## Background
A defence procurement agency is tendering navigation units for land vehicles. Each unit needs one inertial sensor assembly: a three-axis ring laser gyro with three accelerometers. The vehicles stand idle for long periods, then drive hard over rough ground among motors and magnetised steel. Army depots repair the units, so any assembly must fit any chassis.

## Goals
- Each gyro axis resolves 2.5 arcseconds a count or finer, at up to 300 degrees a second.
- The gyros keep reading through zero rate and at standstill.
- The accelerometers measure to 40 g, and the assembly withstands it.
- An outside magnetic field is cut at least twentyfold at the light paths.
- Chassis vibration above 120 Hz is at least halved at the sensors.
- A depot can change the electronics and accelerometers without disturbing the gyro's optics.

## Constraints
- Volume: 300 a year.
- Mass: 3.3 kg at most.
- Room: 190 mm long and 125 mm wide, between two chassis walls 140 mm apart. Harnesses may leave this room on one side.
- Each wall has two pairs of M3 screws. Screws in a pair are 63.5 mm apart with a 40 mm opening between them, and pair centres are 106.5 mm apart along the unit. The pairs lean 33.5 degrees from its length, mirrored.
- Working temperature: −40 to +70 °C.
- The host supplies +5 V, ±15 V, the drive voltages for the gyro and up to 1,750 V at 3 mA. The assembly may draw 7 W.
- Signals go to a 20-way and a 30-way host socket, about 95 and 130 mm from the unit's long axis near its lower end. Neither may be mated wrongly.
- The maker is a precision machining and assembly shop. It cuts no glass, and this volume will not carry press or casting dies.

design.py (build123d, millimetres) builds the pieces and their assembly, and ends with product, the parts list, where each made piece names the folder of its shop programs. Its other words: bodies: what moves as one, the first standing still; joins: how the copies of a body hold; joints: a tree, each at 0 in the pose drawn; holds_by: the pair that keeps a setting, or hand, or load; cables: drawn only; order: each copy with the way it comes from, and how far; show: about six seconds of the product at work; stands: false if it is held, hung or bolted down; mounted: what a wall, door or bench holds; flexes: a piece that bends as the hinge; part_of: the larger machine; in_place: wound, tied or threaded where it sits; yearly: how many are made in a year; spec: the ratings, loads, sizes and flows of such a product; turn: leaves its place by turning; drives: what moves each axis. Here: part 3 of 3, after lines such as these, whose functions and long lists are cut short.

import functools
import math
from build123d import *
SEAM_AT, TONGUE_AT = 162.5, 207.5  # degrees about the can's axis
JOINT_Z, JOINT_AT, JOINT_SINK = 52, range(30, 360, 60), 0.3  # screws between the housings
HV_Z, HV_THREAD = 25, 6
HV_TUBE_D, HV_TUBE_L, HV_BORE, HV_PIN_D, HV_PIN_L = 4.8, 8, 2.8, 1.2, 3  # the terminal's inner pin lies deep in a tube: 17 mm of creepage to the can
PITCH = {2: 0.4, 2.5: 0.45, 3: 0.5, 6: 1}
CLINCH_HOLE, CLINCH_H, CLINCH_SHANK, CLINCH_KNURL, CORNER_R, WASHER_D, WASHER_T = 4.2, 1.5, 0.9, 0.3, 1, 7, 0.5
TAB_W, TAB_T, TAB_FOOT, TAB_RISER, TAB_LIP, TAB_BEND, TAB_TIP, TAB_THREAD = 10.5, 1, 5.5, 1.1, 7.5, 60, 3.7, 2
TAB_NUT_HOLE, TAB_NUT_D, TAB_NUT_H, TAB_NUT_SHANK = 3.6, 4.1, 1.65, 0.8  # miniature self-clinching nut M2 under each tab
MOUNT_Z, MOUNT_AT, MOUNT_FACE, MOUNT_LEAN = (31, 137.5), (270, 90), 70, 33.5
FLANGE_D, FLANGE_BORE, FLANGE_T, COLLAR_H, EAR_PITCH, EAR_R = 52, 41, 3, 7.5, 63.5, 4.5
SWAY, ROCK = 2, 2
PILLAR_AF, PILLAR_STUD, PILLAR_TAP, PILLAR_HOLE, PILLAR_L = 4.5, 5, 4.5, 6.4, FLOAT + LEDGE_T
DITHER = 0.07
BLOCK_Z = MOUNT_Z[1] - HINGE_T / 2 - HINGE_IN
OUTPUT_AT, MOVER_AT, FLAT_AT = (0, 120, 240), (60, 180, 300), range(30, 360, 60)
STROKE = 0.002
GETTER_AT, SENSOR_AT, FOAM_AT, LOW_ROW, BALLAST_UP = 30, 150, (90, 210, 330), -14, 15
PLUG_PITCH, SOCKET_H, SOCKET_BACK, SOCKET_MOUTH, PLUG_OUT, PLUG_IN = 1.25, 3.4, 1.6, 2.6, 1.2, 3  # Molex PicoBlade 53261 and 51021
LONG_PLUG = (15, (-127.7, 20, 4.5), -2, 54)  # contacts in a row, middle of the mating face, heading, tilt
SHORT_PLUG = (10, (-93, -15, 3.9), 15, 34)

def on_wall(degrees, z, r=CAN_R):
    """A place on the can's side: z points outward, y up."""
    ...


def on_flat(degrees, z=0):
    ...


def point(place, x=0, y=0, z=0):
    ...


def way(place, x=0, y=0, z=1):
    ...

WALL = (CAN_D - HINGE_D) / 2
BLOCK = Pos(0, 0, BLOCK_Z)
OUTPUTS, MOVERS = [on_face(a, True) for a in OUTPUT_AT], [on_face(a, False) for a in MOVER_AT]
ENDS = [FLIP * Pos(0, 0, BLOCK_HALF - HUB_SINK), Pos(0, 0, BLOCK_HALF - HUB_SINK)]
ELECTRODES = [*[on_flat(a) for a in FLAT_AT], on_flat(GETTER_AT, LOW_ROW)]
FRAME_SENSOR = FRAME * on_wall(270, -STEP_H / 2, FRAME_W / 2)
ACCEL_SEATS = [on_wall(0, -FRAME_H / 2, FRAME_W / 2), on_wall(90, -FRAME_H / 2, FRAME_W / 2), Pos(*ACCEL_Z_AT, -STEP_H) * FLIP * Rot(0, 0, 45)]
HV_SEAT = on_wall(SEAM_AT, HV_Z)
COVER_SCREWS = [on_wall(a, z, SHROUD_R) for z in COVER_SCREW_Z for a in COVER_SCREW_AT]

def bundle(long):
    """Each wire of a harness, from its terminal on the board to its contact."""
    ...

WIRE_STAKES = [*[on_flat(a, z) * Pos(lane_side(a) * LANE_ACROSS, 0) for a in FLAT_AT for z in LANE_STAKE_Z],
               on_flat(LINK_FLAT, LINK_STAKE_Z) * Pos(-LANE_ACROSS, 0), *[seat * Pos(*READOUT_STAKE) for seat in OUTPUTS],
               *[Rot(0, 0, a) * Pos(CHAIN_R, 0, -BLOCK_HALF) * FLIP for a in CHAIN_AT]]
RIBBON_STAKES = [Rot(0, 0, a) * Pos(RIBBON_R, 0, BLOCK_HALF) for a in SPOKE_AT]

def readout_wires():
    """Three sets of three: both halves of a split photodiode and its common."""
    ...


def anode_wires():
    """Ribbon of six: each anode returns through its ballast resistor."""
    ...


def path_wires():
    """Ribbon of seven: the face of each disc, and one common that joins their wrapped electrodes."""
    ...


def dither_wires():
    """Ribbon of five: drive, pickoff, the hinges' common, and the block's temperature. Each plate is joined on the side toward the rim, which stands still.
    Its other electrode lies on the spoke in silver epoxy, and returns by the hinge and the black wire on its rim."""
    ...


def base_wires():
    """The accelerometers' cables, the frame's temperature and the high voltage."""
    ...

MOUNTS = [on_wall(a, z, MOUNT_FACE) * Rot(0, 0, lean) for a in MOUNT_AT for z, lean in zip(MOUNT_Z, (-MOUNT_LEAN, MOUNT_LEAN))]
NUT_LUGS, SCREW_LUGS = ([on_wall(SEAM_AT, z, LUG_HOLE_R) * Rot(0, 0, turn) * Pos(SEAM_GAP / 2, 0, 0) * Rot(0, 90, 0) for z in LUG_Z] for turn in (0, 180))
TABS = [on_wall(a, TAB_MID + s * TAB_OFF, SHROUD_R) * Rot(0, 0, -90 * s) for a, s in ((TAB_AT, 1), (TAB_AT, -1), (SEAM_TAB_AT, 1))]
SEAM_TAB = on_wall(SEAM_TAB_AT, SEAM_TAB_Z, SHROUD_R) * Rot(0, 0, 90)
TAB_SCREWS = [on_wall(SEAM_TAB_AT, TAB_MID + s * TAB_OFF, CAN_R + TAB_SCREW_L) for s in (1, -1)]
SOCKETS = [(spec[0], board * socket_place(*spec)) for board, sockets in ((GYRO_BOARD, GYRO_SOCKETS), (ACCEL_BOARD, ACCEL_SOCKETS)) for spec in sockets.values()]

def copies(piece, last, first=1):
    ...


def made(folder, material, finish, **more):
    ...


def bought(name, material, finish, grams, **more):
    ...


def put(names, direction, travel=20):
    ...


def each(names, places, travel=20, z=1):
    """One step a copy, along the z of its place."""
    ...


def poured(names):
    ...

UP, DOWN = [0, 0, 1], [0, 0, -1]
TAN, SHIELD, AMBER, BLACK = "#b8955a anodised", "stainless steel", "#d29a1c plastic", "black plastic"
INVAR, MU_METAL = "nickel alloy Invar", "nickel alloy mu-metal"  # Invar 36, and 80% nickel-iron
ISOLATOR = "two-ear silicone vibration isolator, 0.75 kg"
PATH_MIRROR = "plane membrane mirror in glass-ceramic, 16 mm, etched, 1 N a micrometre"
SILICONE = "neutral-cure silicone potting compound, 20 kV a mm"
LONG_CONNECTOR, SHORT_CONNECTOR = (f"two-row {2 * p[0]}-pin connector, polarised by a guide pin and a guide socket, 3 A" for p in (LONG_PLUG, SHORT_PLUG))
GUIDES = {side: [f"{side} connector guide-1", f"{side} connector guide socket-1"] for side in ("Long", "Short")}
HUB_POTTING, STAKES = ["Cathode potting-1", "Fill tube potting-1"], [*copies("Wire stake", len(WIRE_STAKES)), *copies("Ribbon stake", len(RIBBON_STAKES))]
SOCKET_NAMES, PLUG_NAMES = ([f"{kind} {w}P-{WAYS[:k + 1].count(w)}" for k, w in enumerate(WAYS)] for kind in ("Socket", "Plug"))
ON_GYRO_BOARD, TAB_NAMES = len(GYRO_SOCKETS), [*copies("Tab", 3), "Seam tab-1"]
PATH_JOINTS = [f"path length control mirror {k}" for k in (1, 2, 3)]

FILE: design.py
BLOCK_COPIES = ["Laser block-1", "Cathode-1", "Cathode lug-1", "Cathode screw-1", "Fill tube-1", "Getter-1", "Temperature sensor-1", *copies("Anode seal", 7), *copies("End seal", 2),
                *HUB_POTTING, *copies("Electrode cap", 7), *STAKES,
                *[c for piece in ("Mirror seal", "Piezo disc", "Anode", "Ballast resistor", "Lead bush") for c in copies(piece, 6)],
                *[c for piece in ("Output mirror", "Combiner prism", "Photodiode", "Path mirror ring", "Actuator cup", "Centre screw", "Foam pad") for c in copies(piece, 3)]]
CAN_COPIES = ["Base housing-1", "Gyro housing-1", "Accelerometer frame-1", "Temperature sensor-2", "Gyro board-1", "Accelerometer board-1", "Gyro terminals-1",
              "Accelerometer terminals-1", "Shroud-1", "Top cover-1", "Bottom cover-1", "Label-1", "Seam tab-1", "High voltage terminal-1", "High voltage plug-1",
              "Balance ring-1", "Wire grommet-1", *SOCKET_NAMES, *PLUG_NAMES,
              *[c for piece, count in (("Housing screw", 6), ("Dither hinge", 2), ("Dither piezo plate", 24), ("Hub pin", 2), ("Hinge dowel", 1), ("Hinge screw", 3),
                                       ("Hinge pillar", 6), ("Hinge ring", 1), ("Pillar screw", 6), ("Ring screw", 6), ("Balance screw", 3), ("Frame dowel", 2),
                                       ("Frame screw", 3), ("Accelerometer", 3), ("Accelerometer screw", 6), ("Board screw", 8), ("Nut lug", 3), ("Screw lug", 3),
                                       ("Clinch nut", 3), ("Seam spacer", 3), ("Seam washer", 3), ("Seam screw", 3), ("Cover screw", 6), ("Tab", 3), ("Tab nut", 4),
                                       ("Tab screw", 2), ("Isolator sleeve", 4), ("Isolator screw", 4), ("Long harness tie", 3), ("Short harness tie", 2))
                for c in copies(piece, count)], *copies("Isolator rubber", 4, 3)]
MIDDLE = [0, 0, sum(MOUNT_Z) / 2]

product = {
    "name": "Three-axis ring laser inertial sensor assembly",
    "yearly": 300,
    "part_of": "inertial navigation unit",
    "stands": False,
    "mounted": copies("Isolator flange", 4),
    "pieces": {
        "Base housing": made("base_housing", "aluminium 6061-T6", TAN),
        "Gyro housing": made("gyro_housing", "aluminium 6061-T6", TAN),
        "Dither hinge": made("dither_hinge", INVAR, INVAR),
        "Actuator cup": made("actuator_cup", INVAR, INVAR),
        "Hinge ring": made("hinge_ring", "spring steel", "blackened steel"),
        "Balance ring": made("balance_ring", "brass C360", "brass"),
        "Anode": made("anode", "copper", "copper"),
        "Cathode": made("cathode", "aluminium 6061-T6", "aluminium"),
        "Fill tube": made("fill_tube", "copper", "copper", set=True),
        "Foam pad": made("foam_pad", "foam", "white foam"),
        "Accelerometer frame": made("accelerometer_frame", "aluminium 6061-T6", TAN),
        "Gyro board": made("gyro_board", "FR4", "#6f9a2e plastic"),
        "Accelerometer board": made("accelerometer_board", "FR4", "#3f6a22 plastic"),
        "Shroud": made("shroud", MU_METAL, MU_METAL, flexible=True),  # annealed in hydrogen after rolling and welding
        "Top cover": made("top_cover", MU_METAL, MU_METAL),  # annealed in hydrogen after the last cut
        "Bottom cover": made("bottom_cover", MU_METAL, MU_METAL),  # annealed in hydrogen after the last cut
        "Nut lug": made("nut_lug", "stainless steel 304", SHIELD),
        "Screw lug": made("screw_lug", "stainless steel 304", SHIELD),
        "Tab": made("tab", "stainless steel 304", SHIELD),
        "Seam tab": made("seam_tab", "stainless steel 304", SHIELD),
        "Label": made("label", "PET", "#44558c plastic"),
        "Laser block": bought("glass-ceramic laser block, ground and polished", "glass", "clear", 752),
        "Output mirror": bought("coated output mirror, 16 mm, concave R 2 m", "glass", "clear", 2),
        "Combiner prism": bought("beam combiner prism with half-mirror", "glass", "clear", 0.18),
        "Photodiode": bought("split photodiode", "steel", "gold", 0.05),
        "Path mirror ring": bought(PATH_MIRROR, "glass", "clear", 0.95),
        "Path mirror post": bought(PATH_MIRROR, "glass", "clear", 0.1),
        "Piezo disc": bought("piezo disc 13 x 0.2, soft PZT, with wrapped electrode, 0 to 125 V", "ceramic", "#d8d4c4 plastic", 0.18),
        "Dither piezo plate": bought("piezo plate 6 x 8 x 0.4, hard PZT, silvered on both faces, plus face marked, 100 V", "ceramic", "#d8d4c4 plastic", 0.15),
        # The indium rings are drawn as they lie after pressing, when they fill their moats
        "Mirror seal": bought("indium ring 15.2", "indium", "tin", 0.07),
        "Anode seal": bought("indium ring 8", "indium", "tin", 0.04),
        "End seal": bought("indium ring 15", "indium", "tin", 0.07),
        "Getter": bought("getter pellet on a feedthrough, fired by its own current", "steel", "nickel", 1.3),
        "Ballast resistor": bought("high-voltage thick-film resistor 1M 1.5 W 2.5 kV, glazed", "ceramic", "#28488c plastic", 0.4),
        "Cathode lug": bought("tinned crimp ring terminal M2", "copper", "tin", 0.15),
        "Cathode potting": bought(SILICONE, "silicone", "#d8d8d0 rubber", 3.9),
        "Fill tube potting": bought(SILICONE, "silicone", "#d8d8d0 rubber", 4.4),
        "Electrode cap": bought(SILICONE, "silicone", "#d8d8d0 rubber", 0.3),
        "Wire stake": bought(SILICONE, "silicone", "#d8d8d0 rubber", 0.01),
        "Ribbon stake": bought(SILICONE, "silicone", "#d8d8d0 rubber", 0.03),
        "Wire grommet": bought(SILICONE, "silicone", "#d8d8d0 rubber", 1),
        "Temperature sensor": bought("platinum temperature sensor Pt1000", "ceramic", "white plastic", 0.08),
        "Accelerometer": bought("force-rebalance accelerometer 40 g, 15 V 0.3 W", "stainless steel", "stainless steel", 42),
        "Gyro terminals": bought("sleeved solder terminals 2 x 11", "plastic", "#d2860f plastic", 2.2),
        "Accelerometer terminals": bought("sleeved solder terminals 2 x 15", "plastic", AMBER, 3),
        **{f"Socket {w}P": bought(f"Molex PicoBlade 53261 socket, {w} ways", "plastic", "#e8e0c8 plastic", 0.04 * w) for w in (3, 5, 6, 7)},
        **{f"Plug {w}P": bought(f"Molex PicoBlade 51021 keyed plug, {w} ways", "plastic", "white plastic", 0.02 * w) for w in (3, 5, 6, 7)},
        "High voltage terminal": bought("high-voltage feedthrough socket 3 kV, M6", "plastic", BLACK, 1.5,
                                        threads=[{"male": True, "d": HV_THREAD, "pitch": PITCH[HV_THREAD], "from": [0, 0, 0], "to": [0, 0, -WALL]}]),
        "High voltage plug": bought("angled high-voltage plug 3 kV, moulded on its lead", "plastic", "white plastic", 0.3),
        "Isolator flange": bought(ISOLATOR, "aluminium", "aluminium", 20, threads=[{"male": False, "d": 3, "pitch": PITCH[3], "from": [0, y, 0], "to": [0, y, -FLANGE_T]}
                                                                                   for y in (-EAR_PITCH / 2, EAR_PITCH / 2)]),
        "Isolator rubber": bought(ISOLATOR, "silicone", "#b01c30 rubber", 14),
        "Isolator sleeve": bought(ISOLATOR, "aluminium", "aluminium", 14),
        **{f"{side} connector{part}": bought(name, material, finish, grams)
           for side, name, shell in (("Long", LONG_CONNECTOR, 6.5), ("Short", SHORT_CONNECTOR, 4.6))
           for part, material, finish, grams in (("", "plastic", BLACK, shell), (" contact", "brass", "gold", 0.25), (" guide", "stainless steel", "stainless steel", 0.75),
                                                 (" guide socket", "stainless steel", "stainless steel", 0.75), (" sleeves", "plastic", AMBER, shell / 4))},
        **{f"{side} harness {part}": bought(name, "fabric", finish, grams) for side in ("Long", "Short")
           for part, name, finish, grams in (("tie", "lacing cord", BLACK, 0.04), ("sleeve", "braided sleeving", "#e2d3b0 plastic", 0.5),
                                             ("tape", "harness tape", BLACK, 0.1))},
        "Junction wrap": bought("harness tape with a tie eye", "fabric", "#26262a plastic", 1.7),
        "Housing screw": {"bought": "ISO10642 M3x8"},
        "Hinge screw": {"bought": "ISO4762 M3x12"},
        "Frame screw": {"bought": "ISO4762 M3x20"},
        "Isolator screw": {"bought": "ISO4762 M3x25"},
        "Seam screw": {"bought": "ISO4762 M3x10", "finish": "stainless steel"},
        "Accelerometer screw": {"bought": "ISO4762 M2.5x8"},
        "Balance screw": {"bought": "ISO4762 M2.5x6"},
        "Cathode screw": {"bought": "ISO4762 M2x4", "finish": "stainless steel"},
        "Cover screw": {"bought": "ISO7045 M2x4", "finish": "stainless steel"},
        "Board screw": {"bought": "ISO4762 M2.5x6"},
        "Tab screw": {"bought": "ISO4762 M2x10", "finish": "stainless steel"},
        "Centre screw": {"bought": "ISO4026 M2x3"},
        "Pillar screw": {"bought": "ISO7380 M3x4"},
        "Ring screw": {"bought": "ISO7380 M3x5"},
        "Hinge pillar": bought("male-female hexagon standoff M3, 6 long, 4.5 across flats", "stainless steel", "stainless steel", 0.8,
                               threads=[{"male": True, "d": 3, "pitch": PITCH[3], "from": [0, 0, 0], "to": [0, 0, -PILLAR_STUD]},
                                        {"male": False, "d": 3, "pitch": PITCH[3], "from": [0, 0, PILLAR_L], "to": [0, 0, PILLAR_L - PILLAR_TAP]}]),
        "Tab nut": bought("miniature self-clinching nut M2, hardened stainless, for sheet to 90 HRB", "stainless steel", "stainless steel", 0.18,
                          threads=[{"male": False, "d": TAB_THREAD, "pitch": PITCH[2], "from": [0, 0, -TAB_NUT_SHANK], "to": [0, 0, TAB_NUT_H]}]),
        "Seam washer": {"bought": "ISO7089 M3", "finish": "stainless steel"},
        "Seam spacer": bought("round spacer 6 x 3.2 x 4", "stainless steel", "stainless steel", 0.6),
        "Lead bush": bought("polyimide sleeving 0.9 x 0.5", "plastic", "white plastic", 0.002),
        "Clinch nut": bought("self-clinching nut M3, hardened stainless, for sheet to 90 HRB (PEM SP-M3-1)", "stainless steel", "stainless steel", 0.33,
                             threads=[{"male": False, "d": 3, "pitch": PITCH[3], "from": [0, 0, -CLINCH_SHANK], "to": [0, 0, CLINCH_H]}]),
        "Hinge dowel": {"bought": "ISO2338 3x8"},
        "Frame dowel": {"bought": "ISO2338 3x8"},
        "Hub pin": {"bought": "ISO2338 2.5x6"},
    },
    "bodies": {"host": copies("Isolator flange", 4), "surge": ["Isolator rubber-1"], "sway": ["Isolator rubber-2"], "can": CAN_COPIES, "block": BLOCK_COPIES,
               **{f"mirror {k}": [f"Path mirror post-{k}"] for k in (1, 2, 3)}},
    "joins": [
        # Alumina parts take no hard cement: the resistors lie on beds of neutral-cure silicone adhesive, and the temperature sensors in a 0.1 mm film of it, drawn flush
        # The dither plates lie in silver epoxy, which earths their inner faces to the spokes; the silicone holds by itself where it is poured
        # Each centre screw is cemented where it just touches its post while the discs are driven fully inward: it is not preloaded, and its stroke only eases the air's load.
        *[[c, "Laser block-1", "glue"] for c in BLOCK_COPIES if c.startswith(("Mirror seal", "Anode", "End seal", "Output", "Path mirror ring", "Actuator", "Cathode-", "Fill tube-",
                                                                               "Getter", "Ballast", "Foam", "Temperature"))],
        *[[c, "Laser block-1", "glue"] for c in (*HUB_POTTING, *copies("Electrode cap", 7), *STAKES)],
        *[[a, b, "glue"] for a, b in zip((*HUB_POTTING, *copies("Electrode cap", 7)), ("Cathode-1", "Fill tube-1", *copies("Anode", 6), "Getter-1"))],
        ["Wire grommet-1", "Balance ring-1", "glue"],
        *[[f"Centre screw-{k}", f"Actuator cup-{k}", "glue"] for k in (1, 2, 3)],
        *[[f"{a}-{k}", f"{b}-{k}", "glue"] for k in (1, 2, 3) for a, b in (("Combiner prism", "Output mirror"), ("Photodiode", "Combiner prism"))],
        *[[f"Piezo disc-{k + 1}", f"Actuator cup-{k // 2 + 1}", "glue"] for k in range(6)],
        *[[f"Lead bush-{k + 1}", f"Actuator cup-{k // 2 + 1}", "glue"] for k in range(6)],
        *[[f"Dither piezo plate-{k + 1}", f"Dither hinge-{k // 12 + 1}", "glue"] for k in range(24)],
        # The hubs' beds carry the dither's torque: toughened epoxy that sets at room temperature and stays glassy to 120 C. The Invar hubs grow with the glass.
        *[[f"Dither hinge-{k}", "Laser block-1", "glue"] for k in (1, 2)],
        ["Hinge dowel-1", "Dither hinge-1", "press"],
        *[[f"Hub pin-{k}", f"Dither hinge-{k}", "press"] for k in (1, 2)],
        *[[c, "Base housing-1", "press"] for c in copies("Frame dowel", 2)],
        ["Temperature sensor-2", "Accelerometer frame-1", "glue"],
        ["Gyro terminals-1", "Gyro board-1", "solder"], ["Accelerometer terminals-1", "Accelerometer board-1", "solder"],
        *[[c, "Gyro board-1" if k < ON_GYRO_BOARD else "Accelerometer board-1", "solder"] for k, c in enumerate(SOCKET_NAMES)],
        *[[a, b, "press"] for a, b in zip(PLUG_NAMES, SOCKET_NAMES)],  # a plug holds by its friction lock and comes out by hand
        ["High voltage plug-1", "High voltage terminal-1", "press"],
        *[[c, f"{side} connector-1", "press"] for side, guides in GUIDES.items() for c in guides],
        # Lugs and tabs are spot-welded; the seam screws draw the shroud on the gyro housing, and three screws hold each cover.
        *[[c, "Shroud-1", "weld"] for c in (*copies("Nut lug", 3), *copies("Screw lug", 3), *TAB_NAMES)],
        *[[f"Clinch nut-{k}", f"Nut lug-{k}", "press"] for k in (1, 2, 3)],
        *[[nut, tab, "press"] for nut, tab in zip(copies("Tab nut", 4), TAB_NAMES)],
        ["Shroud-1", "Gyro housing-1", "clamp"],
        ["Label-1", "Top cover-1", "glue"],
    ],
    "joints": [
        {"name": "suspension y", "type": "turn-slide", "on": "host", "moves": "surge", "at": MIDDLE, "axis": [0, 1, 0], "range": {"slide": [-SWAY, SWAY], "turn": [-ROCK, ROCK]},
         "holds_by": ["Isolator rubber-1", "Isolator flange-1"]},
        {"name": "suspension x", "type": "turn-slide", "on": "surge", "moves": "sway", "at": MIDDLE, "axis": [1, 0, 0], "range": {"slide": [-SWAY, SWAY], "turn": [-ROCK, ROCK]},
         "holds_by": ["Isolator rubber-2", "Isolator flange-2"]},
        {"name": "suspension z", "type": "turn-slide", "on": "sway", "moves": "can", "at": MIDDLE, "axis": UP, "range": {"slide": [-SWAY, SWAY], "turn": [-ROCK, ROCK]},
         "holds_by": ["Isolator rubber-3", "Isolator flange-3"]},
        {"name": "dither", "type": "hinge", "on": "can", "moves": "block", "at": [0, 0, BLOCK_Z], "axis": UP, "range": [-DITHER, DITHER], "flexes": "Dither hinge-1"},  # both hinges flex alike
        *[{"name": name, "type": "slide", "on": "block", "moves": f"mirror {k + 1}", "at": point(BLOCK * seat), "axis": way(seat), "range": [-STROKE, STROKE]}
          for k, (name, seat) in enumerate(zip(PATH_JOINTS, MOVERS))],
    ],
    "drives": [
        # 23 plates drive the spokes, 0.05 N m at 50 V and 0.1 at 100 V; at resonance, with a Q of 150, full swing asks 0.033. One plate is named for all
        {"joint": "dither", "by": ["Dither piezo plate-1", "Laser block-1"], "rated": 0.05, "peak": 0.1, "speed": 175},
        # Two discs drive each mirror; the forces are those with the post held, at 50 V and 62.5 V each way from their rest. One disc is named for both
        *[{"joint": name, "by": [f"Piezo disc-{2 * k + 1}", f"Path mirror post-{k + 1}"], "rated": 3, "peak": 3.9, "speed": 0.5} for k, name in enumerate(PATH_JOINTS)],
    ],
    # Rails come from the kit's own supply: +15 V and -15 V at 0.15 A each through the long connector, +5 V at 0.05 A through the short one,
    # and -1,750 V at most at 3 mA to the black terminal.
    # Short harness, gyro board; six anodes through 1M of ballast each (500 V at 0.5 mA, so that the other legs
    # still strike when one burns) to its leg regulators, which hold the two legs of each path equal, and to its converters, which read each leg and the block's temperature;
    # six piezo discs (a line each, 0 to 125 V, 1 mA) and 23 drive plates (100 V, 10 mA) to the host's drivers; the pickoff plate to its buffer.
    # Long harness, accelerometer board: three accelerometers (six cores each, 40 mA at most) to its buffers, and the frame's temperature.
    # The discharge returns by the short harness. Each harness earths the can through a screw of its board, the long one by two chassis wires of its own.
    # The host's supply limits and fuses each rail. There are no brakes, fans or stop button: the host gives high voltage only while the short connector closes its interlock.
    "cables": [*bundle(True), *bundle(False), *readout_wires(), *anode_wires(), *path_wires(), *dither_wires(), *base_wires()],
    "order": [
        put("Base housing-1", UP),
        put(copies("Frame dowel", 2), DOWN, 60),
        {"group": "gyro", "steps": [
            put("Laser block-1", UP),
            *each(copies("End seal", 2), ENDS), *each(["Cathode-1", "Fill tube-1"], ENDS, 60),
            *each(copies("Anode seal", 7), ELECTRODES), *each([*copies("Anode", 6), "Getter-1"], ELECTRODES),
            *each(copies("Mirror seal", 6), OUTPUTS + MOVERS), *each(copies("Output mirror", 3), OUTPUTS),
            *each([[f"Path mirror ring-{k}", f"Path mirror post-{k}"] for k in (1, 2, 3)], MOVERS),
            # Here the block is pumped through the fill tube and baked at 80 C, its cathode is oxidised and its getter fired; it is filled with helium and neon, and the tube is pinched.
            put("Cathode lug-1", DOWN), put("Cathode screw-1", DOWN),
            *[step for k, seat in enumerate(MOVERS, 1) for step in (
                {"group": f"actuator {k}", "steps": [put(f"Actuator cup-{k}", UP), put(f"Piezo disc-{2 * k - 1}", way(seat, z=-1)), put(f"Piezo disc-{2 * k}", way(seat)),
                                                     put(f"Lead bush-{2 * k - 1}", way(seat, 0, 1, 0)), put(f"Lead bush-{2 * k}", way(seat, 0, -1, 0))]},
                put(f"@actuator {k}", way(seat)), put(f"Centre screw-{k}", way(seat)))],
            *each(copies("Combiner prism", 3), OUTPUTS), *each(copies("Photodiode", 3), OUTPUTS),
            *each([*copies("Ballast resistor", 6), *copies("Foam pad", 3), "Temperature sensor-1"], [on_flat(a) for a in (*FLAT_AT, *FOAM_AT, SENSOR_AT)]),
            poured([*copies("Electrode cap", 7), *copies("Ribbon stake", len(RIBBON_STAKES))]),
            *[step for k, side, inward in ((1, DOWN, UP), (2, UP, DOWN)) for step in (
                {"group": f"hinge {k}", "steps": [put(f"Dither hinge-{k}", UP), put(f"Hub pin-{k}", inward), put("Hinge dowel-1" if k == 1 else copies("Hinge pillar", 6), side),
                                                  put(copies("Dither piezo plate", 12 * k, 12 * k - 11), side)]},
                put(f"@hinge {k}", side, 30))],
            poured([*HUB_POTTING, *copies("Wire stake", len(WIRE_STAKES))])]},
        put("@gyro", UP, 30),
        put(copies("Hinge screw", 3), DOWN, 60),
        put("Gyro housing-1", UP, 120),
        *each(copies("Housing screw", 6), [on_wall(a, JOINT_Z) for a in JOINT_AT]),
        put("Hinge ring-1", UP, 30), put(copies("Ring screw", 6), UP, 30), put(copies("Pillar screw", 6), UP, 30),
        put("Balance ring-1", UP, 30), put(copies("Balance screw", 3), UP, 30), poured(["Wire grommet-1"]),
        {"group": "shield", "steps": [
            put("Shroud-1", UP),
            *each(TAB_NAMES, (*TABS, SEAM_TAB)),
            put(copies("Nut lug", 3), way(NUT_LUGS[0], -1, 0, 0)), put(copies("Screw lug", 3), way(SCREW_LUGS[0], -1, 0, 0)),
            # Here the welded shroud is annealed. The hardened nuts would go soft in the furnace, so they are clinched after it, with the anvil on tab or ear and no load on the shroud.
            *each(copies("Tab nut", 4), (*TABS, SEAM_TAB), z=-1),
            put(copies("Clinch nut", 3), way(NUT_LUGS[0]))]},
        put("@shield", UP, 170),
        put("High voltage terminal-1", way(HV_SEAT), 30),
        {"put": ["High voltage plug-1"], "path": [way(HV_SEAT, z=-HV_TUBE_L - 1), [0, 0, -40]]},  # by hand, while the base is still open
        {"group": "accelerometers", "steps": [
            put("Accelerometer frame-1", UP), *each(copies("Accelerometer", 3), ACCEL_SEATS, 30),
            *each([copies("Accelerometer screw", 2 * k, 2 * k - 1) for k in (1, 2, 3)], ACCEL_SEATS), put("Temperature sensor-2", way(FRAME_SENSOR))]},
        put("@accelerometers", DOWN, 60),
        put(copies("Frame screw", 3), DOWN, 60),
        {"group": "lower board", "steps": [put("Accelerometer board-1", UP), put(SOCKET_NAMES[ON_GYRO_BOARD:], DOWN), put("Accelerometer terminals-1", UP)]},
        put("@lower board", DOWN, 40),
        put(copies("Board screw", 8, 5), DOWN),
        *[{"put": [name], "path": [way(place, 0, -PLUG_IN - 0.5, 0), way(place, z=20)]} for name, (_, place) in list(zip(PLUG_NAMES, SOCKETS))[ON_GYRO_BOARD:]],
        {"group": "upper board", "steps": [put("Gyro board-1", UP), put(SOCKET_NAMES[:ON_GYRO_BOARD], UP), put("Gyro terminals-1", DOWN)]},
        put("@upper board", UP, 40),
        put(copies("Board screw", 4), UP),
        *[{"put": [name], "path": [way(place, 0, -PLUG_IN - 0.5, 0), way(place, z=20)]} for name, (_, place) in list(zip(PLUG_NAMES, SOCKETS))[:ON_GYRO_BOARD]],
        put("Top cover-1", UP), put("Bottom cover-1", DOWN),
        put(copies("Seam spacer", 3), way(on_wall(SEAM_AT, 0))),
        put(copies("Seam washer", 3), way(SCREW_LUGS[0])), put(copies("Seam screw", 3), way(SCREW_LUGS[0])),
        put(copies("Tab screw", 2), way(TAB_SCREWS[0])),
        *each(copies("Cover screw", 6), COVER_SCREWS),
        put("Label-1", UP),
        *each([[f"Isolator {part}-{k}" for part in ("flange", "rubber", "sleeve")] for k in (1, 2, 3, 4)], MOUNTS, 30),
        *each(copies("Isolator screw", 4), MOUNTS, 30),
        *[step for side, plug in (("Long", LONG_PLUG), ("Short", SHORT_PLUG)) for step in (
            {"put": [f"{side} harness sleeve-1"], "in_place": "threaded"},
            put([f"{side} connector-1", f"{side} connector sleeves-1", *copies(f"{side} connector contact", 2 * plug[0]), *GUIDES[side]], UP),
            {"put": [f"{side} harness tape-1"], "in_place": "wound"},
            {"put": copies(f"{side} harness tie", 6), "in_place": "tied"})],
        {"put": ["Junction wrap-1"], "in_place": "wound"},
    ],
    "show": [
        {"light": True, "move": {name: STROKE for name in PATH_JOINTS}, "seconds": 0.4},
        {"move": {"dither": DITHER, **{name: -STROKE for name in PATH_JOINTS}}, "seconds": 0.4},
        *[{"move": {joint: sign * amount, "dither": -sign * DITHER} if sign else {joint: 0}, "seconds": 0.3}
          for joint, amount in (("suspension z.slide", SWAY), ("suspension x.slide", SWAY), ("suspension y.slide", SWAY), ("suspension x.turn", ROCK), ("suspension y.turn", ROCK),
                                ("suspension z.turn", ROCK))
          for sign in (1, -1, 0)],
    ],
    "spec": {"grams": 2950, "volts": 15, "watts": 7,
             "loads": [{"on": "Laser block-1", "newtons": 320, "way": DOWN}, {"on": "Accelerometer frame-1", "newtons": 160, "way": DOWN}]},
}
